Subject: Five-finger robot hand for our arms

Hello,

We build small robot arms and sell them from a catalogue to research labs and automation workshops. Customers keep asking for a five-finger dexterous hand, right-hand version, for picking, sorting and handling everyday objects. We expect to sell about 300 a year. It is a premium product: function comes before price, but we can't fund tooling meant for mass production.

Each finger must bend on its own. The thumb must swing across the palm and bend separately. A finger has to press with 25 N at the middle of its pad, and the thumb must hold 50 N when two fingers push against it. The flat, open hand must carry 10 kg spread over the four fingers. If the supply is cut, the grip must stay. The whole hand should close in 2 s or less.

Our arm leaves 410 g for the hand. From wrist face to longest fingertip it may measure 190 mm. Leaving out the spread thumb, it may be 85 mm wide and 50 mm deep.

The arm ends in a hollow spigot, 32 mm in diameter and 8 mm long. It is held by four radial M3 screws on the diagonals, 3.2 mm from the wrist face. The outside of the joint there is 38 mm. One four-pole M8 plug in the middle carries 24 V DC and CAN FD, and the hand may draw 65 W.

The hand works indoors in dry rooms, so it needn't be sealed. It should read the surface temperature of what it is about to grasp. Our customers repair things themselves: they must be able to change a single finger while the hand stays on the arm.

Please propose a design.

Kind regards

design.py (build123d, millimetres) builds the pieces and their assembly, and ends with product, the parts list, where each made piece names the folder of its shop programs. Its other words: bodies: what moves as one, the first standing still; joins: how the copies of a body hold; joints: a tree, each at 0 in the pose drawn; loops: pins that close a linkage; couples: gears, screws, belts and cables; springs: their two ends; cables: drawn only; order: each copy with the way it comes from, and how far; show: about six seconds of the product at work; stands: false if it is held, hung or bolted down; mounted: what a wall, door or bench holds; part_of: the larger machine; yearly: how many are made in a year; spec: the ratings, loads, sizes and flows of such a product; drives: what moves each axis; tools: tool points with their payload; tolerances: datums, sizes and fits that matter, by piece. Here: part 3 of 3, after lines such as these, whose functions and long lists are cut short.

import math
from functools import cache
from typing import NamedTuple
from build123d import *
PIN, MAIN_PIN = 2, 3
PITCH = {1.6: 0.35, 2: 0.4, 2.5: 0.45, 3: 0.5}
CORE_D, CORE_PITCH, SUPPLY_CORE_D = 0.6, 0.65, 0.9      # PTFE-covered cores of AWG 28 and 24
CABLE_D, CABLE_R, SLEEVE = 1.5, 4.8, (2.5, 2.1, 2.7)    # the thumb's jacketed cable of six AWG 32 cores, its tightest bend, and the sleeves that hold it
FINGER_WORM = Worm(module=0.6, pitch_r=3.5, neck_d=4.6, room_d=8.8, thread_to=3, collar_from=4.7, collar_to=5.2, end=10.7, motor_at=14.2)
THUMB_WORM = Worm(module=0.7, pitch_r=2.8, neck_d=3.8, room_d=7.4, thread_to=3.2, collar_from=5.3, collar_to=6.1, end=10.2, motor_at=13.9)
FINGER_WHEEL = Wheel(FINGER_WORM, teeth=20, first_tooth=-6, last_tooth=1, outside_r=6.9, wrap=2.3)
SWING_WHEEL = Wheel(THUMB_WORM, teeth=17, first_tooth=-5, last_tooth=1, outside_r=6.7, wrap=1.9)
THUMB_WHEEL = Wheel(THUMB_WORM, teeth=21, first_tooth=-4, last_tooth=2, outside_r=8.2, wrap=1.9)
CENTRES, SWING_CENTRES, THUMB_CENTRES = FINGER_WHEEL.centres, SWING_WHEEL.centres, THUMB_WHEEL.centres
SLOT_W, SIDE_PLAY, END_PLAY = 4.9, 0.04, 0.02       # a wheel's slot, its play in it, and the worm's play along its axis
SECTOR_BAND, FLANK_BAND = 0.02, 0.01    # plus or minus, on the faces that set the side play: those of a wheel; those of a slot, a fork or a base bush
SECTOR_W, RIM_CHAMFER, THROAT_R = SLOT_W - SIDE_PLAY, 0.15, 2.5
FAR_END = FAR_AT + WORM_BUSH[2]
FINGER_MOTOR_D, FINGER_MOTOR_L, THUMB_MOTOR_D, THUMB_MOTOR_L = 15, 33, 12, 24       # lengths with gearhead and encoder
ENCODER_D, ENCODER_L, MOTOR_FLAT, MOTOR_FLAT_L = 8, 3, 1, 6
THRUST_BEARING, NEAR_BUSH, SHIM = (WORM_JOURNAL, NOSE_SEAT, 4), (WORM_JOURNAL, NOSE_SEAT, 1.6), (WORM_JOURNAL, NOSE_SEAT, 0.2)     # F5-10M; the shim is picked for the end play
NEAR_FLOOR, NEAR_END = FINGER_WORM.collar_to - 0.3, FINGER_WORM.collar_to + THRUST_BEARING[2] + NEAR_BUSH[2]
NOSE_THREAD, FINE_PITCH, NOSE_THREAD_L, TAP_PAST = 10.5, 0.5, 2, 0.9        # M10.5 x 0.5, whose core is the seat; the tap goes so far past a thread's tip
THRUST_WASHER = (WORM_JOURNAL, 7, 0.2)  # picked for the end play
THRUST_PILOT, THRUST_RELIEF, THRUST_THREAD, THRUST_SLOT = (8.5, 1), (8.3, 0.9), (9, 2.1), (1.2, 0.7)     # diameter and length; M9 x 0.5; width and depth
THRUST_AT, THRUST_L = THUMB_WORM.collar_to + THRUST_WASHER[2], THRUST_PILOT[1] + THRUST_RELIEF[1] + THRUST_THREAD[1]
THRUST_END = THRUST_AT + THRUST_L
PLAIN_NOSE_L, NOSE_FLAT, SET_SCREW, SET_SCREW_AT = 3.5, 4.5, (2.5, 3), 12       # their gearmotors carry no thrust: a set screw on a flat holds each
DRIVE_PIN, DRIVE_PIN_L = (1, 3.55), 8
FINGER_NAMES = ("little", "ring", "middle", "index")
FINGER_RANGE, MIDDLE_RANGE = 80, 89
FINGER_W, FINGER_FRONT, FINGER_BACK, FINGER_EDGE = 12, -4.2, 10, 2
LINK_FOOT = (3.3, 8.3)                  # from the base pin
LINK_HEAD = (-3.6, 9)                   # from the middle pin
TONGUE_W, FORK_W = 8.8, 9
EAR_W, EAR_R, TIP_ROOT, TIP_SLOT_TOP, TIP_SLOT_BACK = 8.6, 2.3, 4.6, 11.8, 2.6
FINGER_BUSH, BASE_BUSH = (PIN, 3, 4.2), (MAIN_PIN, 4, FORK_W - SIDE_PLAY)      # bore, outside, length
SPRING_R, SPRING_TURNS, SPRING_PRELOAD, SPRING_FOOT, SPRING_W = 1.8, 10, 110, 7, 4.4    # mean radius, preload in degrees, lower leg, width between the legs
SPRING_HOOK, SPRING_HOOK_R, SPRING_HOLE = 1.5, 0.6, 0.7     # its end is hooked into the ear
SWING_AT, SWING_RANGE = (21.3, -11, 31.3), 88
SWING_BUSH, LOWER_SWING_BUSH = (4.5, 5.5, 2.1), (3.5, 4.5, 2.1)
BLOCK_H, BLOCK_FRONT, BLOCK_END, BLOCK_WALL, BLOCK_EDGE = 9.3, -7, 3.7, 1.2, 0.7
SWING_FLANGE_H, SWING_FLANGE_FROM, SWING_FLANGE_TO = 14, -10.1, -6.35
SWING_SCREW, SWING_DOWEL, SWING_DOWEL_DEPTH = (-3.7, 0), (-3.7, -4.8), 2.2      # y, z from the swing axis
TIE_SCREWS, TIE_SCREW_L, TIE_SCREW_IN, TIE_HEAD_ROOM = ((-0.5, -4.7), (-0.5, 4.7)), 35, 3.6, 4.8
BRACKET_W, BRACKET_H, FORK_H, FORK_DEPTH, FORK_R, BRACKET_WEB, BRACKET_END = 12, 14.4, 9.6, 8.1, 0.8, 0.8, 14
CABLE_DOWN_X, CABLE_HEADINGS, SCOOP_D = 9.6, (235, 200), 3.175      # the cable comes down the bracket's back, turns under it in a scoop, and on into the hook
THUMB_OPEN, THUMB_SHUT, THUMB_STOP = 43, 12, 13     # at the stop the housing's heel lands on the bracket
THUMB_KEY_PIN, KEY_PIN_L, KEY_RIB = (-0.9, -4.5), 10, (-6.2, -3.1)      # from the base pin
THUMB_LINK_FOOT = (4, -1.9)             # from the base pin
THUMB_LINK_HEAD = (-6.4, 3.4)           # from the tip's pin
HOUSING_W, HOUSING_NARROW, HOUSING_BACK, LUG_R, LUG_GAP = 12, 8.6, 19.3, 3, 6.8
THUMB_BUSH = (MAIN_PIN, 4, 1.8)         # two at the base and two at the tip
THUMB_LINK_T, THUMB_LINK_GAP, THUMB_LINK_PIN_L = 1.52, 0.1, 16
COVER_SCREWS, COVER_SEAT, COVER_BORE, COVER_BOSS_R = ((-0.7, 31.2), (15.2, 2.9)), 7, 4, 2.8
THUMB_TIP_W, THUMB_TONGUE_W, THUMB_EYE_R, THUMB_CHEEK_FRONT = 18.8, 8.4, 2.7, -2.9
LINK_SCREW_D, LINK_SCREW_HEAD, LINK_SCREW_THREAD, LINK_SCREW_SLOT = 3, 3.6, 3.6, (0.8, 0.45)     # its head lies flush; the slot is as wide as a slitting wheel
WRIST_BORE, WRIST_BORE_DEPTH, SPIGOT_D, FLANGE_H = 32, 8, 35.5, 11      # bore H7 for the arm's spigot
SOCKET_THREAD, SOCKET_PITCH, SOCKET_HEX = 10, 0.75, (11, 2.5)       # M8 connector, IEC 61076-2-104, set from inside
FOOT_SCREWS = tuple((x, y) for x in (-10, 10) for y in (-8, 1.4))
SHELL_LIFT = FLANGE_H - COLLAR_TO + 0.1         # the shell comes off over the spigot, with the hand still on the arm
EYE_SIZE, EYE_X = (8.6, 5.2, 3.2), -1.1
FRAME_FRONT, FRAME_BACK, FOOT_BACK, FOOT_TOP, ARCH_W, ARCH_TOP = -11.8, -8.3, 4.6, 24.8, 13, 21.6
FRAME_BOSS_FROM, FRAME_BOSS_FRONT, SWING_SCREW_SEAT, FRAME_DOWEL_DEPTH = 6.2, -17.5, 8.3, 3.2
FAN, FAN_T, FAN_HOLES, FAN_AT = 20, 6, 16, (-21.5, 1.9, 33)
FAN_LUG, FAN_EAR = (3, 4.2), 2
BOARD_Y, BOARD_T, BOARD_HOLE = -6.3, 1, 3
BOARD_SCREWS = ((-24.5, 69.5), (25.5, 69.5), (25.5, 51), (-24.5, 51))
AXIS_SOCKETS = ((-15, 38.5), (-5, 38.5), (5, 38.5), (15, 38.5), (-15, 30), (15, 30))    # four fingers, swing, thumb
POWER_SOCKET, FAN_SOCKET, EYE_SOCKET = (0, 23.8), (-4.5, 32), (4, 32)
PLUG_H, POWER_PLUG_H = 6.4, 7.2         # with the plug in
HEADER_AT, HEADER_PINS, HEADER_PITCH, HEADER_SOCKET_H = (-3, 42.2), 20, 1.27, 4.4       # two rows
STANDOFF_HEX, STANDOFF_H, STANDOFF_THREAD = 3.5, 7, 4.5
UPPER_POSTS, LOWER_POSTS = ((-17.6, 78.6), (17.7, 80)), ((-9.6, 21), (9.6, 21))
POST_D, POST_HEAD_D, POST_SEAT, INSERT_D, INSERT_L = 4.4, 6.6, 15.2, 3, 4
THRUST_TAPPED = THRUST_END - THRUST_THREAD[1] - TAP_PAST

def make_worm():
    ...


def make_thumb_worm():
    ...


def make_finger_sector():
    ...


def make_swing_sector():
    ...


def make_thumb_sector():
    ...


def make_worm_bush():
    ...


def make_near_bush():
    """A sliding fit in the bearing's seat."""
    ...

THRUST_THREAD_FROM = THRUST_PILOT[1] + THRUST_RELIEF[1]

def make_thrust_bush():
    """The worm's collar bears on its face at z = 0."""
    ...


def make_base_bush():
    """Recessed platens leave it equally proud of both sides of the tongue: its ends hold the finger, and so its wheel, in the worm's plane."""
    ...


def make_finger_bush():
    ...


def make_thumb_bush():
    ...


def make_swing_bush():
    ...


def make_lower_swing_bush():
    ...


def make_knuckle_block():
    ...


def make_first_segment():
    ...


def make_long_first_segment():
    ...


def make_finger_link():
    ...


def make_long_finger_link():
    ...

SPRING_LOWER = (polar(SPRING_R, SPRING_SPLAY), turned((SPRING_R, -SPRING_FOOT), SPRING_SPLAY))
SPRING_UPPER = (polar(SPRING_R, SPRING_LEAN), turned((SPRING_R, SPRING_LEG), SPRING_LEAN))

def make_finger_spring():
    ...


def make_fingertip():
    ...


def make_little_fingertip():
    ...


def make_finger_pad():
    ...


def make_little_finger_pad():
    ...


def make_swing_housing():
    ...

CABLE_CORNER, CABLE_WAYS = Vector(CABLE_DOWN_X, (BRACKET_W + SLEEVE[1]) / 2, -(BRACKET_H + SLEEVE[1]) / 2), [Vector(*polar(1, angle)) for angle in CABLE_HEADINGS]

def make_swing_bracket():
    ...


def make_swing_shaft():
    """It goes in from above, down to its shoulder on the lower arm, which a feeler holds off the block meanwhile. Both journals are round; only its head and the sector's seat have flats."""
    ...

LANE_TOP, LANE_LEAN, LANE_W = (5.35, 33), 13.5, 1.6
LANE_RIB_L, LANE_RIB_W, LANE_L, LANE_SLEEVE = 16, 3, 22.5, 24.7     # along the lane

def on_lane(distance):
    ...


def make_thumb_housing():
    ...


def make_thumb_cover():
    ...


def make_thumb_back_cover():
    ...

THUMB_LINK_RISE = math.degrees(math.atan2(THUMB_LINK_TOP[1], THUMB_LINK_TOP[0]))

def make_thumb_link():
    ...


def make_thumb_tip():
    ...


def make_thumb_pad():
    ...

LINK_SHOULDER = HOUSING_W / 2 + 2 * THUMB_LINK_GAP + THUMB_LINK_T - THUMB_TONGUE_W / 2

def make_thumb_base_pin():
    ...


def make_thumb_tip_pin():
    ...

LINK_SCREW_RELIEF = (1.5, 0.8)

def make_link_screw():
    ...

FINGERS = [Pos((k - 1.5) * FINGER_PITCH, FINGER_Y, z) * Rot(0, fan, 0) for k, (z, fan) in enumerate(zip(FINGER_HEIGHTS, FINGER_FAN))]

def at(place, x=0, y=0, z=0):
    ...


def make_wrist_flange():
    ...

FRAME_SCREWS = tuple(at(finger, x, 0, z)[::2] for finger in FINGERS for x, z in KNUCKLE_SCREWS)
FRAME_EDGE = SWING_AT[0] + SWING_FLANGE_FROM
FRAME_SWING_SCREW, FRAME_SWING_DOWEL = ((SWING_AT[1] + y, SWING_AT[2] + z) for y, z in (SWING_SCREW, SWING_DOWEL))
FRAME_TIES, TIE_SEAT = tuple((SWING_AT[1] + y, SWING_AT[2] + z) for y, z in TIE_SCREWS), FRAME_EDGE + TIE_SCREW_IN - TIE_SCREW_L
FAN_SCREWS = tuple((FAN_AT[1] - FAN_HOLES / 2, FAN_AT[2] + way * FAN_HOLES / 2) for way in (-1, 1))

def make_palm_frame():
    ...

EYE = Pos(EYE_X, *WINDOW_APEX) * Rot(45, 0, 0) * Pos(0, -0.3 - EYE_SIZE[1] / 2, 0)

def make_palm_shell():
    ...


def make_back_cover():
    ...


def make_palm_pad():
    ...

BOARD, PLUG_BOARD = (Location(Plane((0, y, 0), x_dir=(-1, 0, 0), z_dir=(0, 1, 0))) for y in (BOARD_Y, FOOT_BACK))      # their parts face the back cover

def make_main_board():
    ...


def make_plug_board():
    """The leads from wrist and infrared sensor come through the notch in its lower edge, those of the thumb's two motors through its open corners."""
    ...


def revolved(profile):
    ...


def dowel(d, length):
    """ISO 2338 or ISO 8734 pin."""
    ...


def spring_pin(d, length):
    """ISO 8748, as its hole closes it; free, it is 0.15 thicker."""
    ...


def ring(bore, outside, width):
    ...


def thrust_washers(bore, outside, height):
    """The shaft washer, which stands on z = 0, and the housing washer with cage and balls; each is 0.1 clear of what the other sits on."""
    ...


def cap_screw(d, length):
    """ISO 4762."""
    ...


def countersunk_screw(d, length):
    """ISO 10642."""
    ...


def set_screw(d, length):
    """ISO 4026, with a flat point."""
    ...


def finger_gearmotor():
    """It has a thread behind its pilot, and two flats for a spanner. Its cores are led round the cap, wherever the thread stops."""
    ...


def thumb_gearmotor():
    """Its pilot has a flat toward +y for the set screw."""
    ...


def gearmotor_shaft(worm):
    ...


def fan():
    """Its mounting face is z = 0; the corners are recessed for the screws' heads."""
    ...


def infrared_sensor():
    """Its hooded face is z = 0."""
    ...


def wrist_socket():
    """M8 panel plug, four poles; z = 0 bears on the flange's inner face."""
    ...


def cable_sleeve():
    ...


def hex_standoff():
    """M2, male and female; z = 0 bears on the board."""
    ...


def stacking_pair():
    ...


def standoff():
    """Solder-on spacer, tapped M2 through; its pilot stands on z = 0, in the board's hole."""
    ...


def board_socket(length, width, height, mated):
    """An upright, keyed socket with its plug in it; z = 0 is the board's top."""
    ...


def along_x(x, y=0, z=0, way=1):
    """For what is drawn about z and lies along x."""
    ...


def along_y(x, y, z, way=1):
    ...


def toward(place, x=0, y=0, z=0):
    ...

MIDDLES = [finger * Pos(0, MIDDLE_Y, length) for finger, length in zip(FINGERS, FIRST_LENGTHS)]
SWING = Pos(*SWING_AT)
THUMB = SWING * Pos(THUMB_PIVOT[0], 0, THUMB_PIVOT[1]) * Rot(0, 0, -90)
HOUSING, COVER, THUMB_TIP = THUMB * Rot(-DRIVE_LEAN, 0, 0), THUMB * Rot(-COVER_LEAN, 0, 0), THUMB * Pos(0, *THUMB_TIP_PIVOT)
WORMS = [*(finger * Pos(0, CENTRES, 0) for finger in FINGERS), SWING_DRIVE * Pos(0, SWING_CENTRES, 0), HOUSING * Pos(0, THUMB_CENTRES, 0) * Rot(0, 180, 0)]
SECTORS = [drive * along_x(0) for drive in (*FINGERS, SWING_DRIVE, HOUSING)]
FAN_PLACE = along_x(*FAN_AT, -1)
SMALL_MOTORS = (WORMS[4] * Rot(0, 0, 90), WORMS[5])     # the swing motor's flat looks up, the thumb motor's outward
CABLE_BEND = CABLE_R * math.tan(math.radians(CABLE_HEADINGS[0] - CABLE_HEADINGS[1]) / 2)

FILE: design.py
HOOK_CORNER, RELIEF_AT = CABLE_CORNER + CABLE_WAYS[0] * (CABLE_R + CABLE_BEND), (-7.6, 12.4, -(SWING_FLANGE_H + SLEEVE[1]) / 2)
SLEEVES = (SWING * Pos(HOOK_CORNER) * Rot(0, 0, CABLE_HEADINGS[1]) * along_x(CABLE_BEND + SLEEVE[2] / 2), SWING * along_y(*RELIEF_AT),
           SWING * Pos(CABLE_CORNER) * Pos(0, 0, CABLE_R + SLEEVE[2] / 2) * Rot(180, 0, 0),
           HOUSING * Pos(-(HOUSING_W + SLEEVE[1]) / 2, on_lane(LANE_SLEEVE).X, on_lane(LANE_SLEEVE).Y) * Rot(180 - LANE_LEAN, 0, 90))
HEADER = BOARD * Pos(-HEADER_AT[0], HEADER_AT[1], BOARD_T)
LINK_SIDES = (HOUSING_W / 2 + THUMB_LINK_GAP, -HOUSING_W / 2 - THUMB_LINK_GAP - THUMB_LINK_T)


def on_board(x, z):
    return PLUG_BOARD * Pos(-x, z, BOARD_T)


if __name__ == "__main__":
    knuckle, first, link, tip, finger_pad = make_knuckle_block(), make_first_segment(), make_finger_link(), make_fingertip(), make_finger_pad()
    finger_sector, worm, finger_spring, thumb_link, link_screw = make_finger_sector(), make_worm(), make_finger_spring(), make_thumb_link(), make_link_screw()
    worm_bush, near_bush, base_bush, finger_bush, thumb_bush = make_worm_bush(), make_near_bush(), make_base_bush(), make_finger_bush(), make_thumb_bush()
    thumb_worm, thrust_bush, sleeve, motor_screw, tie_screw = make_thumb_worm(), make_thrust_bush(), cable_sleeve(), set_screw(*SET_SCREW), cap_screw(2.5, TIE_SCREW_L)
    finger_motor, thumb_motor, finger_shaft, thumb_shaft = finger_gearmotor(), thumb_gearmotor(), gearmotor_shaft(FINGER_WORM), gearmotor_shaft(THUMB_WORM)
    (shaft_washer, housing_washer), (stacking_socket, stacking_header) = thrust_washers(*THRUST_BEARING), stacking_pair()
    shim, thrust_washer = (ring(bore + 0.1, outside - 0.1, thick) for bore, outside, thick in (SHIM, THRUST_WASHER))
    base_pin, joint_pin, drive_pin = dowel(MAIN_PIN, FINGER_W), dowel(PIN, FINGER_W), spring_pin(PIN, DRIVE_PIN_L)
    m16x5, m2x5, m2x6, m2x8, m2x30 = (cap_screw(*size) for size in ((1.6, 5), (2, 5), (2, 6), (2, 8), (2, 30)))
    axis_socket, insert = board_socket(8, 4.5, 5.6, PLUG_H), revolved([(1, 0), (INSERT_D / 2, 0), (INSERT_D / 2, -INSERT_L), (1, -INSERT_L)])
    flange_screw, spacer, board_standoff = countersunk_screw(2.5, 8), standoff(), hex_standoff()
    assembly = Compound(children=[
        Location() * make_palm_frame(),  # Palm frame-1
        Location() * make_wrist_flange(),  # Wrist flange-1
        Location() * make_palm_shell(),  # Palm shell-1
        Location() * make_back_cover(),  # Back cover-1
        Location() * make_palm_pad(),  # Palm pad-1
        *[finger * knuckle for finger in FINGERS],  # Knuckle block
        *[FINGERS[k] * first for k in (0, 1, 3)],  # First segment
        FINGERS[2] * make_long_first_segment(),  # Long first segment-1
        *[FINGERS[k] * Pos(0, *LINK_FOOT) * link for k in (0, 1, 3)],  # Finger link
        FINGERS[2] * Pos(0, *LINK_FOOT) * make_long_finger_link(),  # Long finger link-1
        MIDDLES[0] * make_little_fingertip(),  # Little fingertip-1
        *[middle * tip for middle in MIDDLES[1:]],  # Fingertip
        MIDDLES[0] * make_little_finger_pad(),  # Little finger pad-1
        *[middle * finger_pad for middle in MIDDLES[1:]],  # Finger pad
        *[middle * along_x(way * (EAR_W / 2 - FINGER_BUSH[2]), way=way) * finger_bush for middle in MIDDLES for way in (1, -1)],  # Finger bush
        *[middle * finger_spring for middle in MIDDLES],  # Finger spring
        *[finger * along_x(BASE_BUSH[2] / 2, way=-1) * base_bush for finger in FINGERS],  # Base bush
        *[finger * along_x(-FINGER_W / 2) * base_pin for finger in FINGERS],  # Base pin
        *[place * along_x(-FINGER_W / 2, *spot) * joint_pin for places, spot in ((FINGERS, LINK_FOOT), (MIDDLES, (0, 0)), (MIDDLES, LINK_HEAD)) for place in places],  # Joint pin
        *[finger * along_x(-DRIVE_PIN_L / 2, *DRIVE_PIN) * drive_pin for finger in FINGERS],  # Drive pin
        *[place * finger_sector for place in SECTORS[:4]],  # Finger sector
        SECTORS[4] * make_swing_sector(),  # Swing sector-1
        SECTORS[5] * make_thumb_sector(),  # Thumb sector-1
        *[place * worm for place in WORMS[:4]],  # Worm
        *[place * thumb_worm for place in WORMS[4:]],  # Thumb worm
        *[place * finger_motor for place in WORMS[:4]],  # Finger gearmotor
        *[place * finger_shaft for place in WORMS[:4]],  # Finger gearmotor shaft
        SMALL_MOTORS[0] * thumb_motor,  # Swing gearmotor-1
        WORMS[4] * thumb_shaft,  # Swing gearmotor shaft-1
        SMALL_MOTORS[1] * thumb_motor,  # Thumb gearmotor-1
        WORMS[5] * thumb_shaft,  # Thumb gearmotor shaft-1
        *[place * Pos(0, 0, -FINGER_WORM.collar_to) * Rot(180, 0, 0) * housing_washer for place in WORMS[:4]],  # Thrust bearing housing washer
        *[place * Pos(0, 0, -FINGER_WORM.collar_to) * Rot(180, 0, 0) * shaft_washer for place in WORMS[:4]],  # Thrust bearing shaft washer
        *[place * Pos(0, 0, NEAR_BUSH[2] - NEAR_END) * Rot(180, 0, 0) * near_bush for place in WORMS[:4]],  # Near bush
        *[place * Pos(0, 0, -NEAR_END - SHIM[2]) * shim for place in WORMS[:4]],  # Motor shim
        *[place * Pos(0, 0, -THRUST_AT) * thrust_washer for place in WORMS[4:]],  # Thrust washer
        *[place * Pos(0, 0, -THRUST_AT) * Rot(180, 0, 0) * thrust_bush for place in WORMS[4:]],  # Thrust bush
        *[place * along_y(0, NOSE_FLAT + SET_SCREW[1], -SET_SCREW_AT) * motor_screw for place in SMALL_MOTORS],  # Motor set screw
        *[place * Pos(0, 0, FAR_END) * Rot(180, 0, 0) * worm_bush for place in WORMS],  # Worm bush
        *[place * sleeve for place in SLEEVES],  # Thumb lead sleeve
        SWING * make_swing_housing(),  # Swing housing-1
        SWING * make_swing_bracket(),  # Swing bracket-1

        SWING * make_swing_shaft(),  # Swing shaft-1
        SWING * Pos(0, 0, BLOCK_H / 2 - SWING_BUSH[2]) * make_swing_bush(),  # Swing bush-1
        SWING * Rot(180, 0, 0) * Pos(0, 0, BLOCK_H / 2 - LOWER_SWING_BUSH[2]) * make_lower_swing_bush(),  # Lower swing bush-1
        along_x(SWING_SCREW_SEAT, *FRAME_SWING_SCREW, -1) * cap_screw(2.5, 6),  # Swing screw-1
        *[along_x(TIE_SEAT, *spot, -1) * tie_screw for spot in FRAME_TIES],  # Swing tie screw
        along_x(FRAME_EDGE + SWING_DOWEL_DEPTH, *FRAME_SWING_DOWEL, -1) * dowel(PIN, 5),  # Swing dowel-1
        HOUSING * make_thumb_housing(),  # Thumb housing-1
        COVER * make_thumb_cover(),  # Thumb cover-1
        COVER * make_thumb_back_cover(),  # Thumb back cover-1
        *[COVER * along_x(way * COVER_SEAT, *spot, way) * m2x5 for way in (1, -1) for spot in COVER_SCREWS],  # Thumb cover screw
        THUMB * along_x(BRACKET_W / 2) * make_thumb_base_pin(),  # Thumb base pin-1
        THUMB * along_x(THUMB_LINK_PIN_L / 2, *THUMB_LINK_FOOT, -1) * dowel(PIN, THUMB_LINK_PIN_L),  # Thumb link pin-1
        THUMB * along_x(-BRACKET_W / 2, *THUMB_KEY_PIN) * spring_pin(PIN, KEY_PIN_L),  # Thumb key pin-1
        *[THUMB * along_x(x, *THUMB_LINK_FOOT) * Rot(0, 0, THUMB_LINK_RISE) * thumb_link for x in LINK_SIDES],  # Thumb link
        THUMB_TIP * make_thumb_tip(),  # Thumb tip-1
        THUMB_TIP * make_thumb_pad(),  # Thumb pad-1
        THUMB_TIP * along_x(THUMB_TIP_W / 2) * make_thumb_tip_pin(),  # Thumb tip pin-1
        *[place * along_x(way * (width / 2 - THUMB_BUSH[2]), way=way) * thumb_bush for place, width in ((THUMB_TIP, HOUSING_W), (THUMB, HOUSING_NARROW)) for way in (1, -1)],  # Thumb bush
        *[THUMB_TIP * along_x(way * (THUMB_TONGUE_W / 2 + LINK_SHOULDER), *THUMB_LINK_HEAD, way) * Rot(0, 0, 90) * link_screw for way in (1, -1)],  # Link screw
        *[along_y(x, FRAME_FRONT, z, -1) * m2x8 for x, z in FRAME_SCREWS],  # Knuckle screw
        *[Pos(x, y, WRIST_BORE_DEPTH) * Rot(180, 0, 0) * flange_screw for x, y in FOOT_SCREWS],  # Flange screw
        *[along_y(x, POST_SEAT, z) * m2x30 for x, z in UPPER_POSTS],  # Upper cover screw
        *[along_y(x, POST_SEAT, z) * m2x6 for x, z in LOWER_POSTS],  # Lower cover screw
        *[along_y(x, FRAME_FRONT, z) * insert for x, z in UPPER_POSTS],  # Insert
        BOARD * make_main_board(),  # Main board-1
        *[along_y(x, BOARD_Y, z) * spacer for x, z in BOARD_SCREWS],  # Board spacer
        *[along_y(x, FRAME_FRONT, z, -1) * m2x6 for x, z in BOARD_SCREWS],  # Board screw
        HEADER * stacking_socket,  # Stacking socket-1
        HEADER * stacking_header,  # Stacking header-1
        PLUG_BOARD * make_plug_board(),  # Plug board-1
        *[on_board(*spot) * board_standoff for spot in LOWER_POSTS],  # Board standoff
        *[on_board(*spot) * axis_socket for spot in AXIS_SOCKETS],  # Axis socket
        on_board(*POWER_SOCKET) * board_socket(10.3, 6.4, 6.4, POWER_PLUG_H),  # Power socket-1
        on_board(*FAN_SOCKET) * board_socket(4, 3, 5.6, PLUG_H),  # Fan socket-1
        on_board(*EYE_SOCKET) * board_socket(6, 3, 5.6, PLUG_H),  # Infrared socket-1
        FAN_PLACE * fan(),  # Fan-1
        *[along_x(FAN_AT[0] - FAN_EAR, *spot, -1) * m16x5 for spot in FAN_SCREWS],  # Fan screw
        EYE * infrared_sensor(),  # Infrared sensor-1
        Pos(0, 0, FLANGE_H) * wrist_socket(),  # Wrist connector-1
    ])


# ---------------------------------------------------------------- product
def made(name, material, finish, threads=None):
    return name, {"folder": name.lower().replace(" ", "_"), "material": material, "finish": finish, **({"threads": threads} if threads else {})}


def thread(male, d, pitch, start, end):
    return {"male": male, "d": d, "pitch": pitch, "from": start, "to": end}


AL7075, AL6061, BRONZE, CASE_STEEL, SPRING_STEEL = "aluminium 7075-T6", "aluminium 6061-T6", "phosphor bronze", "case-hardening steel 16MnCr5", "spring steel"
HARD_STAINLESS, STAINLESS = "stainless steel 420", "stainless steel 304"
SILVER, BLUE_GREY, PAD_GREY = "#b9c4ca anodised aluminium", "#6a7a9e paint", "#2c3644 rubber"
# Gearmotors: diameter, length, gearhead ratio, rpm without load, rated and peak N m, the bridge's limit in amps, ohms, grams
# Rated is what 0.45, 0.22 and 0.22 A give, with 1.6, 0.7 and 0.7 W of heat. The controller allows the peak for a second, by an I2t model, and then leaves the grip to the worm.
GEARMOTORS = {"Finger gearmotor": (FINGER_MOTOR_D, FINGER_MOTOR_L, 79, 267, 0.115, 0.37, 1.2, 8.1, 23),
              "Swing gearmotor": (THUMB_MOTOR_D, THUMB_MOTOR_L, 150, 235, 0.045, 0.185, 0.75, 14, 11),
              "Thumb gearmotor": (THUMB_MOTOR_D, THUMB_MOTOR_L, 300, 118, 0.08, 0.35, 0.75, 14, 11)}
# A finger's worm has a lead of 4.9 degrees. The thumb's have 7.1, but their collars rub, so both kinds hold by themselves at a friction of 0.06.
BACK_DRIVE = 30                         # N mm that an unpowered gearmotor holds at least, by its iron rotor's cogging
EFFICIENCY = {FINGER_WORM: 0.39, THUMB_WORM: 0.35}      # with MoS2 grease, at a friction of 0.09, with the losses of bushes and collars
THRUST_NAME = "thrust ball bearing F5-10M, 5 x 10 x 4, C0a 830 N"

PIECES = dict([
    made("Palm frame", AL7075, "#23262b anodised aluminium"), made("Wrist flange", AL6061, SILVER),
    *(made(name, "PA12", BLUE_GREY) for name in ("Palm shell", "Back cover", "Thumb cover", "Thumb back cover")),
    *(made(name, "rubber NBR", PAD_GREY) for name in ("Palm pad", "Finger pad", "Little finger pad", "Thumb pad")),
    *(made(name, AL7075, SILVER) for name in ("Knuckle block", "First segment", "Long first segment", "Fingertip", "Little fingertip", "Swing bracket")),
    made("Swing housing", AL7075, SILVER, [thread(False, THRUST_THREAD[0], FINE_PITCH, (-THRUST_END, SWING_CENTRES, 0), (-THRUST_TAPPED, SWING_CENTRES, 0))]),
    made("Thumb housing", AL7075, SILVER, [thread(False, THRUST_THREAD[0], FINE_PITCH, (0, THUMB_CENTRES, THRUST_END), (0, THUMB_CENTRES, THRUST_TAPPED))]),
    made("Thumb tip", AL7075, SILVER, [thread(False, 2, PITCH[2], (-THUMB_TONGUE_W / 2, *THUMB_LINK_HEAD), (THUMB_TONGUE_W / 2, *THUMB_LINK_HEAD))]),
    *(made(name, STAINLESS, "stainless steel") for name in ("Finger link", "Long finger link", "Thumb link")),
    *(made(name, BRONZE, "bronze") for name in ("Worm bush", "Near bush", "Base bush", "Finger bush", "Thumb bush", "Swing bush", "Lower swing bush")),
    made("Thrust bush", BRONZE, "bronze", [thread(True, THRUST_THREAD[0], FINE_PITCH, (0, 0, THRUST_THREAD_FROM), (0, 0, THRUST_L))]),
    *(made(name, BRONZE, "tin") for name in ("Finger sector", "Swing sector", "Thumb sector")),
    *(made(name, HARD_STAINLESS, "stainless steel") for name in ("Swing shaft", "Thumb base pin", "Thumb tip pin")),
    *(made(name, CASE_STEEL, "blackened steel") for name in ("Worm", "Thumb worm")), made("Finger spring", SPRING_STEEL, "steel"),
    made("Link screw", HARD_STAINLESS, "stainless steel", [thread(True, 2, PITCH[2], (0, 0, -LINK_SHOULDER - LINK_SCREW_RELIEF[1]), (0, 0, -LINK_SHOULDER - LINK_SCREW_THREAD))]),
    *(made(name, "FR4", "green") for name in ("Main board", "Plug board")),
])
PIECES["Finger spring"]["flexible"] = True
for name, (d, length, ratio, rpm, rated, peak, amps, ohms, grams) in GEARMOTORS.items():
    unit = (f"iron-core DC gear motor with encoder {d} x {length}, {ratio}:1, 12 V {ohms} ohm, {rpm} rpm, {rated} N m rated, {peak} N m for 1 s at {amps} A, "
            f"back-drive torque {BACK_DRIVE} N mm at least")
    PIECES |= {name: {"bought": unit, "finish": "blackened steel", "grams": grams}, f"{name} shaft": {"bought": unit, "finish": "steel", "grams": 0.4}}
PIECES["Finger gearmotor"]["threads"] = [thread(True, NOSE_THREAD, FINE_PITCH, (0, 0, -FINGER_WORM.motor_at), (0, 0, NOSE_THREAD_L - FINGER_WORM.motor_at))]
PIECES |= {
    "Thrust bearing housing washer": {"bought": THRUST_NAME, "finish": "steel", "grams": 0.9},
    "Thrust bearing shaft washer": {"bought": THRUST_NAME, "finish": "steel", "grams": 0.5},
    **{name: {"bought": f"hardened steel shim {bore} x {outside}, 0.1 to 0.3 thick in steps of 0.02", "material": "spring steel", "finish": "steel", "grams": grams}
       for name, (bore, outside, _), grams in (("Motor shim", SHIM, 0.09), ("Thrust washer", THRUST_WASHER, 0.03))},
    **{name: {"bought": f"hardened stainless dowel pin ISO 8734-C1 {d} x {length}", "material": HARD_STAINLESS, "finish": "stainless steel", "grams": grams}
       for name, d, length, grams in (("Base pin", MAIN_PIN, FINGER_W, 0.65), ("Joint pin", PIN, FINGER_W, 0.29), ("Thumb link pin", PIN, THUMB_LINK_PIN_L, 0.39))},
    **{name: {"bought": f"coiled spring pin ISO 8748 {PIN} x {length}", "material": "spring steel", "finish": "steel", "grams": grams}
       for name, length, grams in (("Drive pin", DRIVE_PIN_L, 0.15), ("Thumb key pin", KEY_PIN_L, 0.19))},
    "Board spacer": {"bought": "solder-on steel spacer M2 x 2, 4.35 across", "material": "steel", "finish": "tin", "grams": 0.2,
                     "threads": [thread(False, 2, PITCH[2], (0, 0, FRAME_BACK - BOARD_Y), (0, 0, 1.4))]},
    "Board standoff": {"bought": f"brass hexagon standoff M2 x {STANDOFF_H}, male and female, {STANDOFF_HEX} across flats", "material": "brass", "finish": "nickel", "grams": 0.6,
                       "threads": [thread(True, 2, PITCH[2], (0, 0, 0), (0, 0, -STANDOFF_THREAD)), thread(False, 2, PITCH[2], (0, 0, STANDOFF_H), (0, 0, STANDOFF_H - STANDOFF_THREAD))]},
    "Fan": {"bought": "axial fan 20 x 20 x 6, 3.3 V 0.3 W", "finish": "black plastic", "grams": 3},
    "Infrared sensor": {"bought": "infrared thermopile module, I2C, 3.3 V", "finish": "black plastic", "grams": 0.5},
    "Wrist connector": {"bought": "M8 panel plug with leads, for mounting from inside, 4 poles, 60 V 4 A", "finish": "nickel", "grams": 4,
                        "threads": [thread(True, SOCKET_THREAD, SOCKET_PITCH, (0, 0, 0), (0, 0, WRIST_BORE_DEPTH - FLANGE_H))]},
    "Thumb lead sleeve": {"bought": "slit silicone cable sleeve 2.5 x 2.1 x 2.7, bore 1.5", "material": "silicone rubber", "finish": "black rubber", "grams": 0.02},
    "Stacking socket": {"bought": "Samtec FLE-120 socket, 2 x 20 at 1.27, 1.5 A a pin", "finish": "black plastic", "grams": 0.6},
    "Stacking header": {"bought": "Samtec FW-20 stacking header, 2 x 20 at 1.27, 1.5 A a pin", "finish": "black plastic", "grams": 0.8},
    "Axis socket": {"bought": "Molex Pico-Clasp socket with plug, 6 poles, 1.5 A", "finish": "ivory plastic", "grams": 0.25},
    "Power socket": {"bought": "Molex CLIK-Mate 1.5 socket with plug, 4 poles, 3 A", "finish": "ivory plastic", "grams": 0.6},
    "Fan socket": {"bought": "Molex Pico-Clasp socket with plug, 2 poles, 2 A", "finish": "ivory plastic", "grams": 0.1},
    "Infrared socket": {"bought": "Molex Pico-Clasp socket with plug, 4 poles, 1.5 A", "finish": "ivory plastic", "grams": 0.15},
    **{name: {"bought": size} for name, size in {
        "Swing dowel": "ISO2338 2x5", "Insert": "INSERT M2x4", "Motor set screw": "ISO4026 M2.5x3",
        "Swing screw": "ISO4762 M2.5x6", "Swing tie screw": "ISO4762 M2.5x35",      # class 12.9, tightened to 0.9 N m
        "Flange screw": "ISO10642 M2.5x8", "Thumb cover screw": "ISO4762 M2x5", "Board screw": "ISO4762 M2x6",
        "Knuckle screw": "ISO4762 M2x8", "Lower cover screw": "ISO4762 M2x6", "Upper cover screw": "ISO4762 M2x30", "Fan screw": "ISO4762 M1.6x5"}.items()},
}

FIRSTS = ("First segment-1", "First segment-2", "Long first segment-1", "First segment-3")
LINKS = ("Finger link-1", "Finger link-2", "Long finger link-1", "Finger link-3")
TIPS = ("Little fingertip-1", "Fingertip-1", "Fingertip-2", "Fingertip-3")
PADS = ("Little finger pad-1", "Finger pad-1", "Finger pad-2", "Finger pad-3")
# The six drives: joint, the body and the copy that hold the worm, the worm, its sector, gearmotor, wheel
DRIVES = [*((f"{name} base", "palm", f"Knuckle block-{k}", f"Worm-{k}", f"Finger sector-{k}", ("Finger gearmotor", k), FINGER_WHEEL) for k, name in enumerate(FINGER_NAMES, 1)),
          ("thumb swing", "palm", "Swing housing-1", "Thumb worm-1", "Swing sector-1", ("Swing gearmotor", 1), SWING_WHEEL),
          ("thumb base", "thumb", "Thumb housing-1", "Thumb worm-2", "Thumb sector-1", ("Thumb gearmotor", 1), THUMB_WHEEL)]


def rating(motor, wheel):
    """At the joint."""
    (rpm, rated, peak), gain = GEARMOTORS[motor][3:6], wheel.teeth * EFFICIENCY[wheel.worm]
    return {"rated": round(rated * gain, 2), "peak": round(peak * gain, 2), "speed": round(6 * rpm / wheel.teeth)}


def copies(name, *numbers):
    return [f"{name}-{n}" for n in numbers]


def hinge(name, on, moves, place, axis=(1, 0, 0), span=None):
    return {"name": name, "type": "hinge", "on": on, "moves": moves, "at": at(place), "axis": toward(place, *axis), **({"range": span} if span else {})}


def put(names, place=Location(), way=None, travel=20):
    return {"put": [names] if isinstance(names, str) else names, **({"from": toward(place, *way), "travel": travel} if way else {})}


def moved_in(name, place, *moves):
    return {"put": [name], "path": [toward(place, *move) for move in moves]}


def drive_steps(n):
    """All goes into the stepped hole from the gearmotor's side. Only the far bush is pressed; the end play is gauged, and shim or washer picked by it."""
    place, (*_, worm_copy, _, (motor, k), wheel) = WORMS[n - 1], DRIVES[n - 1]
    of_finger = wheel is FINGER_WHEEL
    bearing = ([[f"Thrust bearing shaft washer-{n}", f"Thrust bearing housing washer-{n}"], f"Near bush-{n}", f"Motor shim-{n}"] if of_finger
               else [f"Thrust washer-{n - 4}", f"Thrust bush-{n - 4}"])
    steps = [put(names, place, (0, 0, -1), 60) for names in (f"Worm bush-{n}", worm_copy, *bearing, [f"{motor}-{k}", f"{motor} shaft-{k}"])]
    return steps if of_finger else [*steps, put(f"Motor set screw-{n - 4}", SMALL_MOTORS[n - 5], (0, 1, 0))]


bodies, joints, loops, couples, joins, springs, order = {"palm": ["Palm frame-1"]}, [], [], [], [], [], []
for n, (name, finger, middle, first_copy, link_copy, tip_copy, pad_copy) in enumerate(zip(FINGER_NAMES, FINGERS, MIDDLES, FIRSTS, LINKS, TIPS, PADS), 1):
    bushes, (foot_pin, middle_pin, head_pin) = copies("Finger bush", 2 * n - 1, 2 * n), copies("Joint pin", n, n + 4, n + 8)
    bodies |= {f"{name} first": [first_copy, f"Finger sector-{n}", f"Base bush-{n}", f"Drive pin-{n}", f"Finger spring-{n}", middle_pin],
               f"{name} tip": [tip_copy, pad_copy, head_pin, *bushes], f"{name} link": [link_copy]}
    joints += [hinge(f"{name} base", "palm", f"{name} first", finger, span=(0, FINGER_RANGE)),
               hinge(f"{name} middle", f"{name} first", f"{name} tip", middle, span=(0, MIDDLE_RANGE)),
               hinge(f"{name} link", "palm", f"{name} link", finger * Pos(0, *LINK_FOOT))]
    loops.append({"between": [f"{name} link", f"{name} tip"], "at": at(middle, 0, *LINK_HEAD), "axis": toward(middle, 1)})
    springs.append({"copy": f"Finger spring-{n}", "from": [f"{name} first", at(middle, -SPRING_W / 2, *SPRING_LOWER[1])],
                    "to": [f"{name} tip", at(middle, SPRING_W / 2 + SPRING_HOOK, *SPRING_UPPER[1])]})
    joins += [[pad_copy, tip_copy, "glue"], *([a, b, "press"] for a, b in (
        (f"Base pin-{n}", f"Knuckle block-{n}"), (foot_pin, f"Knuckle block-{n}"), (middle_pin, first_copy), (head_pin, tip_copy), (bushes[0], tip_copy), (bushes[1], tip_copy)))]
    joins += [[f"{part}-{n}", seat, "press"] for part in ("Base bush", "Drive pin") for seat in (first_copy, f"Finger sector-{n}")]
    order += [{"group": f"{name} segment", "steps": [
                  put(first_copy), put(f"Finger sector-{n}", finger, (0, 0, -1)), put([f"Base bush-{n}", f"Drive pin-{n}"], finger, (1, 0, 0))]},
              {"group": f"{name} finger", "steps": [
                  put(tip_copy), put(pad_copy, finger, (0, -1, 0)), put(f"Finger spring-{n}", finger, (0, 0, -1)),
                  put(bushes[0], finger, (1, 0, 0)), put(bushes[1], finger, (-1, 0, 0)), put(link_copy, finger, (0, -1, 0)), put(head_pin, finger, (1, 0, 0)),
                  put(f"@{name} segment", finger, (0, 0, -1), 45), put(middle_pin, finger, (1, 0, 0))]},
              {"group": f"{name} module", "steps": [
                  put(f"Knuckle block-{n}"), *drive_steps(n), moved_in(f"@{name} finger", finger, (0, -1.5, 0), (0, 0, 25)), put([f"Base pin-{n}", foot_pin], finger, (1, 0, 0))]}]

bodies |= {"bracket": ["Swing bracket-1", "Swing shaft-1", "Swing sector-1", "Thumb sector-1", "Thumb base pin-1", "Thumb link pin-1", "Thumb key pin-1", *copies("Thumb lead sleeve", 1, 3)],
           "thumb": ["Thumb housing-1", "Thumb cover-1", "Thumb back cover-1", "Thumb gearmotor-1", "Thrust bush-2", "Motor set screw-2", "Worm bush-6", "Thumb lead sleeve-4",
                     *copies("Thumb bush", 1, 2, 3, 4), *copies("Thumb cover screw", 1, 2, 3, 4)],
           "thumb tip": ["Thumb tip-1", "Thumb pad-1", "Thumb tip pin-1", *copies("Link screw", 1, 2)],
           "thumb link": ["Thumb link-1"], "thumb back link": ["Thumb link-2"]}
joints += [hinge("thumb swing", "palm", "bracket", SWING, (0, 0, -1), (0, SWING_RANGE)),
           hinge("thumb base", "bracket", "thumb", THUMB, span=(-THUMB_OPEN, THUMB_SHUT)),
           hinge("thumb tip", "thumb", "thumb tip", THUMB_TIP, span=(-22, 8)),
           *(hinge(name, "bracket", name, THUMB * Pos(x, *THUMB_LINK_FOOT)) for name, x in zip(("thumb link", "thumb back link"), LINK_SIDES))]
loops += [{"between": [name, "thumb tip"], "at": at(THUMB_TIP, x, *THUMB_LINK_HEAD), "axis": toward(THUMB, 1)} for name, x in zip(("thumb link", "thumb back link"), LINK_SIDES)]

for n, (joint, body, holder, worm_copy, sector_copy, (motor, k), wheel) in enumerate(DRIVES, 1):
    bodies[f"{joint} worm"] = [worm_copy, f"{motor} shaft-{k}", f"Thrust bearing shaft washer-{n}" if wheel is FINGER_WHEEL else f"Thrust washer-{n - 4}"]
    joints.append(hinge(f"{joint} worm", body, f"{joint} worm", WORMS[n - 1], (0, 0, 1)))
    couples.append({"follows": f"{joint} worm", "drive": joint, "ratio": -wheel.teeth, "between": [worm_copy, sector_copy]})
    joins.append([f"Worm bush-{n}", holder, "press"])

SOCKETS = [*copies("Axis socket", *range(1, 7)), "Power socket-1", "Fan socket-1", "Infrared socket-1"]
SPACERS = copies("Board spacer", 1, 2, 3, 4)
joins += [*([a, b, "press"] for a, b in (
              ("Swing bush-1", "Swing housing-1"), ("Lower swing bush-1", "Swing housing-1"), *((bush_copy, "Thumb housing-1") for bush_copy in copies("Thumb bush", 1, 2, 3, 4)),
              *((f"{name}-1", "Swing bracket-1") for name in ("Swing shaft", "Thumb base pin", "Thumb link pin", "Thumb key pin")),
              ("Swing shaft-1", "Swing sector-1"), ("Thumb key pin-1", "Thumb sector-1"), ("Thumb tip pin-1", "Thumb tip-1"))),
          ["Swing dowel-1", "Palm frame-1", "press"],       # m6 in H7, a tap fit between two blind holes
          *([insert_copy, "Palm shell-1", "press"] for insert_copy in copies("Insert", 1, 2)),      # knurled and set with heat
          *([a, b, "glue"] for a, b in (("Palm pad-1", "Palm shell-1"), ("Thumb pad-1", "Thumb tip-1"), ("Infrared sensor-1", "Palm shell-1"),
                                        *zip(copies("Thumb lead sleeve", 1, 2, 3, 4), ("Swing bracket-1", "Swing housing-1", "Swing bracket-1", "Thumb housing-1")))),
          *([part, "Main board-1", "solder"] for part in (*SPACERS, "Stacking socket-1")),
          *([part, "Plug board-1", "solder"] for part in (*SOCKETS, "Stacking header-1"))]
order += [
    {"group": "thumb drive", "steps": [
        put("Thumb housing-1"), put(copies("Thumb bush", 1, 3), THUMB, (1, 0, 0)), put(copies("Thumb bush", 2, 4), THUMB, (-1, 0, 0)),
        *drive_steps(6), put("Thumb sector-1", HOUSING, (0, -1, 0))]},
    {"group": "thumb tip", "steps": [put("Thumb tip-1"), put("Thumb pad-1", THUMB, (0, -1, 0))]},
    {"group": "thumb", "steps": [
        put("Swing housing-1"), put("Swing bush-1", way=(0, 0, 1)), put("Lower swing bush-1", way=(0, 0, -1)), *drive_steps(5),
        moved_in("Swing sector-1", SWING, (0, -1.3, 0), (20, 0, 0)), put("Swing bracket-1", way=(1, 0, 0)), put("Swing shaft-1", way=(0, 0, 1)),
        put("@thumb drive", way=(1, 0, 0)), put(["Thumb base pin-1", "Thumb link pin-1"], THUMB, (1, 0, 0), 25), put("Thumb key pin-1", THUMB, (-1, 0, 0)),
        put(copies("Thumb lead sleeve", 3, 4), way=(0, 1, 0)), put("Thumb lead sleeve-1", way=(1, 0, 0)), put("Thumb lead sleeve-2", way=(0, 0, -1)),
        put("@thumb tip", way=(0, 0, 1)), put("Thumb tip pin-1", THUMB, (1, 0, 0), 25),
        *(put(name, THUMB, (way, 0, 0), 25) for k, way in ((1, 1), (2, -1)) for name in (f"Thumb link-{k}", f"Link screw-{k}")),
        put("Thumb cover-1", THUMB, (1, 0, 0), 25), put(copies("Thumb cover screw", 1, 2), THUMB, (1, 0, 0)),
        put("Thumb back cover-1", THUMB, (-1, 0, 0)), put(copies("Thumb cover screw", 3, 4), THUMB, (-1, 0, 0))]},
    {"group": "main board", "steps": [put("Main board-1"), put(SPACERS, way=(0, -1, 0)), put("Stacking socket-1", way=(0, 1, 0))]},
    {"group": "plug board", "steps": [put("Plug board-1"), put(SOCKETS, way=(0, 1, 0)), put("Stacking header-1", way=(0, -1, 0))]},
    {"group": "shell", "steps": [put("Palm shell-1"), put(copies("Insert", 1, 2), way=(0, 1, 0), travel=40), put("Palm pad-1", way=(0, -1, 0)), put("Infrared sensor-1", EYE, (0, 0, 1))]},
    {"group": "wrist", "steps": [put("Wrist flange-1"), put("Wrist connector-1", way=(0, 0, 1))]},
    put("Palm frame-1"), put("@wrist", way=(0, 0, -1)), put(copies("Flange screw", 1, 2, 3, 4), way=(0, 0, -1)),
    put("Swing dowel-1", way=(1, 0, 0), travel=30), put("Fan-1", way=(-1, 0, 0)), put(copies("Fan screw", 1, 2), way=(-1, 0, 0)),
    put("@main board", way=(0, 1, 0)), put(copies("Board screw", 1, 2, 3, 4), way=(0, -1, 0)),
    moved_in("@thumb", SWING, (3, 0, 0), (45, 0, 0)), moved_in("Swing screw-1", SWING, (-6.2, 0, 0), (0, -15, 0)), put(copies("Swing tie screw", 1, 2), way=(-1, 0, 0), travel=45),
    *(step for n, name in enumerate(FINGER_NAMES, 1) for step in (put(f"@{name} module", way=(0, 1, 0), travel=40), put(copies("Knuckle screw", 2 * n - 1, 2 * n), way=(0, -1, 0)))),
    put("@plug board", way=(0, 1, 0), travel=30), put(copies("Board standoff", 1, 2), way=(0, 1, 0)),
    moved_in("@shell", Location(), (0, 0, SHELL_LIFT), (0, -45, 0)),        # the nine plugs go in after it, from behind
    put("Back cover-1", way=(0, 1, 0), travel=35),
    put([*copies("Upper cover screw", 1, 2), *copies("Lower cover screw", 1, 2)], way=(0, 1, 0), travel=35),
]


def cable(d, finish, *way):
    """Straight runs with bends of a little over three diameters; a name on the way is the body that holds what follows."""
    corners, body = [], "palm"
    for item in way:
        body, corners = (item, corners) if isinstance(item, str) else (body, [*corners, (body, Vector(item))])
    runs = [(b - a).normalized() for (_, a), (_, b) in zip(corners, corners[1:])]
    through = [(*corners[0], runs[0])]
    for (body, corner), before, after in zip(corners[1:], runs, runs[1:]):
        cut = 3.2 * d * math.tan(math.radians(before.get_angle(after)) / 2)
        through += [(body, corner - before * cut, before), (body, corner + after * cut, after)]
    return {"d": d, "finish": finish, "through": [(body, *([round(v, 3) for v in vector] for vector in vectors)) for body, *vectors in (*through, (*corners[-1], runs[-1]))]}


def into_plug(socket, dx=0, dz=0, height=PLUG_H, d=CORE_D):
    """The last two corners of a lead, which comes along the back cover."""
    top = FOOT_BACK + BOARD_T + height
    return [(socket[0] + dx, y, socket[1] + dz) for y in (top + 3.4 * d, top)]


# Each part comes with its lead and plug on it. A gearmotor's lead is flat, 3.9 wide: the winding's pair beside the encoder's four cores.
MOTOR_LEAD = ((-1.5 * CORE_PITCH, "red plastic"), (1.5 * CORE_PITCH, "grey plastic"))
LANE, NOTCH_Z, UNDER_MOTOR = into_plug(FAN_SOCKET)[0][1], 16.8, SWING_AT[2] + RELIEF_AT[2]
cables = [*(cable(SUPPLY_CORE_D, f"{colour} plastic", (x, 0, FLANGE_H + SOCKET_HEX[1]), (x, 0, NOTCH_Z), (x, into_plug(POWER_SOCKET, 0, 0, POWER_PLUG_H, SUPPLY_CORE_D)[0][1], NOTCH_Z),
                  *into_plug(POWER_SOCKET, x, 0, POWER_PLUG_H, SUPPLY_CORE_D)) for x, colour in ((-1.5, "brown"), (-0.5, "blue"), (0.5, "white"), (1.5, "black"))),
          *(cable(CORE_D, finish, *((FAN_AT[0] - 1.5, y, 34.3 + dz) for y in (FAN_AT[1] + FAN / 2, LANE)), (-10, LANE, 34.3 + dz), *into_plug(FAN_SOCKET, dz=dz))
            for dz, finish in ((-0.4, "red plastic"), (0.4, "black plastic"))),
          cable(CORE_D, "grey plastic", at(EYE, z=-EYE_SIZE[2]), at(EYE, z=-5.3), (EYE_SOCKET[0], -6, 14.2), (EYE_SOCKET[0], LANE, 15), *into_plug(EYE_SOCKET))]
for worm_place, socket in zip(WORMS, AXIS_SOCKETS[:4]):
    cap = Vector(at(worm_place, 0, ENCODER_D / 2 - 0.1, ENCODER_L / 2 - FINGER_WORM.motor_at - FINGER_MOTOR_L))
    across = (Vector(socket[0], cap.Y, socket[1]) - cap).normalized().cross(Vector(0, 1, 0))
    for s, finish in MOTOR_LEAD:
        x, y, z = cap + across * s
        cables.append(cable(CORE_D, finish, (x, y, z), (x, LANE, z), *into_plug(socket, s * across.X, s * across.Z)))
for s, finish in MOTOR_LEAD:
    x, y, z = at(WORMS[4], ENCODER_D / 2, 0, ENCODER_L / 2 - THUMB_WORM.motor_at - THUMB_MOTOR_L - s)
    cables.append(cable(CORE_D, finish, (x, y, z), (x, y, UNDER_MOTOR), (x, LANE, UNDER_MOTOR), *into_plug(AXIS_SOCKETS[4], x - AXIS_SOCKETS[4][0])))
# The thumb's round cable is held on the housing, on the bracket and in the palm. Between these it crosses the base axis and the swing axis in two free bows, 14 and 17 long.
SUNK, PROUD, JACKET_END = (LANE_W - HOUSING_W) / 2, -(HOUSING_W + SLEEVE[1]) / 2, at(SLEEVES[1], z=7)
LEAD_OUT = at(HOUSING, 0.1 - ENCODER_D / 2, THUMB_CENTRES, THUMB_WORM.motor_at + THUMB_MOTOR_L - 0.9)
held = (("thumb", LEAD_OUT, *(at(HOUSING, x, on_lane(s).X, on_lane(s).Y) for x, s in ((SUNK, -4.1), (SUNK, 19), (PROUD, 21.7))), at(SLEEVES[3], z=SLEEVE[2] / 2)),
        ("bracket", at(SLEEVES[2], z=-SLEEVE[2] / 2), at(SWING, *CABLE_CORNER), at(SWING, *HOOK_CORNER), at(SLEEVES[0], z=SLEEVE[2] / 2)),
        ("palm", at(SLEEVES[1], z=-SLEEVE[2] / 2), JACKET_END))
cables.append({"d": CABLE_D, "finish": "black plastic", "through": [point for way in held for point in cable(CABLE_D, None, *way)["through"]]})
for dx, finish in ((-CORE_PITCH / 2, "red plastic"), (CORE_PITCH / 2, "grey plastic")):
    x, y, z = Vector(JACKET_END) + Vector(dx, 0, 0)
    cables.append(cable(CORE_D, finish, (x, y, z), (x, LANE, z), *into_plug(AXIS_SOCKETS[5], x - AXIS_SOCKETS[5][0])))


def close_faces(band, *points):
    return {"general": "ISO 2768-mK", "features": [{"at": point, "place": band} for point in points]}


def close_flanks(width):
    """Both flanks of a slot or fork, under its pin."""
    return close_faces(FLANK_BAND, (width / 2, 0, -2.5), (-width / 2, 0, -2.5))


tolerances = {
    **{name: close_faces(SECTOR_BAND, (2.7, 0, -SECTOR_W / 2), (2.7, 0, SECTOR_W / 2)) for name in ("Finger sector", "Swing sector", "Thumb sector")},
    **{name: close_flanks(SLOT_W) for name in ("First segment", "Long first segment", "Thumb housing")},
    "Knuckle block": close_flanks(FORK_W),
    "Base bush": close_faces(FLANK_BAND, (1.7, 0, 0), (1.7, 0, BASE_BUSH[2])),
    "Swing housing": close_faces(FLANK_BAND, (0, -3.5, -SLOT_W / 2), (0, -3.5, SLOT_W / 2)),
    "Swing bracket": close_faces(FLANK_BAND, (13.3, -SLOT_W / 2, 0), (13.3, SLOT_W / 2, 0)),
}


def fingers_to(*angles):
    return {f"{name} base": angle for name, angle in zip(FINGER_NAMES, angles)}


product = {
    "name": "Five-finger dexterous robot hand",
    "yearly": 300,
    "pieces": PIECES,
    "bodies": bodies,
    "joins": joins,
    "joints": joints,
    "loops": loops,
    "couples": couples,
    "springs": springs,
    "drives": [{"joint": joint, "by": [f"{motor}-{k}", f"{motor} shaft-{k}"], **rating(motor, wheel)} for joint, *_, (motor, k), wheel in DRIVES],
    "tools": [{"on": "Palm pad-1", "at": (0, -21, 65), "payload_kg": 10},
              *({"on": pad_copy, "at": at(middle, 0, -10, 28), "payload_kg": 2.5} for pad_copy, middle in zip(PADS, MIDDLES)),
              {"on": "Thumb pad-1", "at": at(THUMB_TIP, 0, -12, 36), "payload_kg": 2.5}],

    # The bus transceiver bears 58 V either way, so the supply in the same plug can't harm it.
    # 12 V rail: step-down converter on the main board, 5 A; feeds six H-bridges, limited to 1.2 A (fingers) and 0.75 A (thumb); the controller holds their sum to 4.8 A.
    # A 13 V clamp takes the braking energy, and the controller reads the rail. All twelve bridge inputs are held low until the firmware runs.
    # 3.3 V rail: step-down converter from 12 V, 0.25 A; feeds controller, transceiver, encoders, infrared sensor and fan.
    # The stacking pair, 1.5 A a pin, joins the boards: four pins each for supply and ground, and one for each other lead.
    # Gearmotors: one H-bridge with current sensing each; two cores to axis sockets 1 to 6 (little, ring, middle, index, thumb swing, thumb base). The thumb's run in its jacketed cable.
    # Encoders: 3.3 V, ground, A and B, four cores to the same sockets; 12 counts a turn of the motor are 0.02 degrees at a finger's base. Each axis takes its zero, at low current, on its open stop.
    # Infrared sensor: 3.3 V, ground and an I2C pair, four cores to its own socket.
    # Fan: 0.09 A through a low-side switch, two cores to the fan socket.
    # No brakes, since worms and gearmotors hold; no stop button, since the host's stop cuts the supply.
    "cables": cables,
    "tolerances": tolerances,
    "order": order,
    "show": [{"move": {"thumb swing": 84, "thumb base": -THUMB_OPEN}, "seconds": 1.3},
             {"move": {"thumb base": -4, **fingers_to(12, 18, 26, 35)}, "seconds": 1.2},
             {"move": {"thumb base": -THUMB_OPEN, **fingers_to(0, 0, 0, 0)}, "seconds": 1.2},
             {"move": {"thumb swing": 30, **fingers_to(*[FINGER_RANGE] * 4)}, "seconds": 1.1},
             {"move": {"thumb swing": 0, **fingers_to(0, 0, 0, 0)}, "seconds": 1.1},
             {"move": {"thumb base": 0}, "seconds": 1.3}],
    "stands": False,
    "mounted": ["Wrist flange-1"],
    "part_of": "robot arm",
    "spec": {"size": [None, 42, 168], "grams": 410, "volts": 24, "watts": 65,
             "loads": [{"on": "Palm frame-1", "newtons": 100, "way": (0, 0, 1)}, {"on": "Palm frame-1", "newtons": 100, "way": (0, 1, 0), "at": (0, FRAME_FRONT, 80)},
                       *({"on": pad_copy, "newtons": newtons, "way": toward(place, 0, 1, 0), "at": at(place, 0, -11, z)}
                         for pad_copy, newtons, place, z in ((PADS[2], 25, MIDDLES[2], 28), ("Thumb pad-1", 50, THUMB_TIP, 30)))]},
}
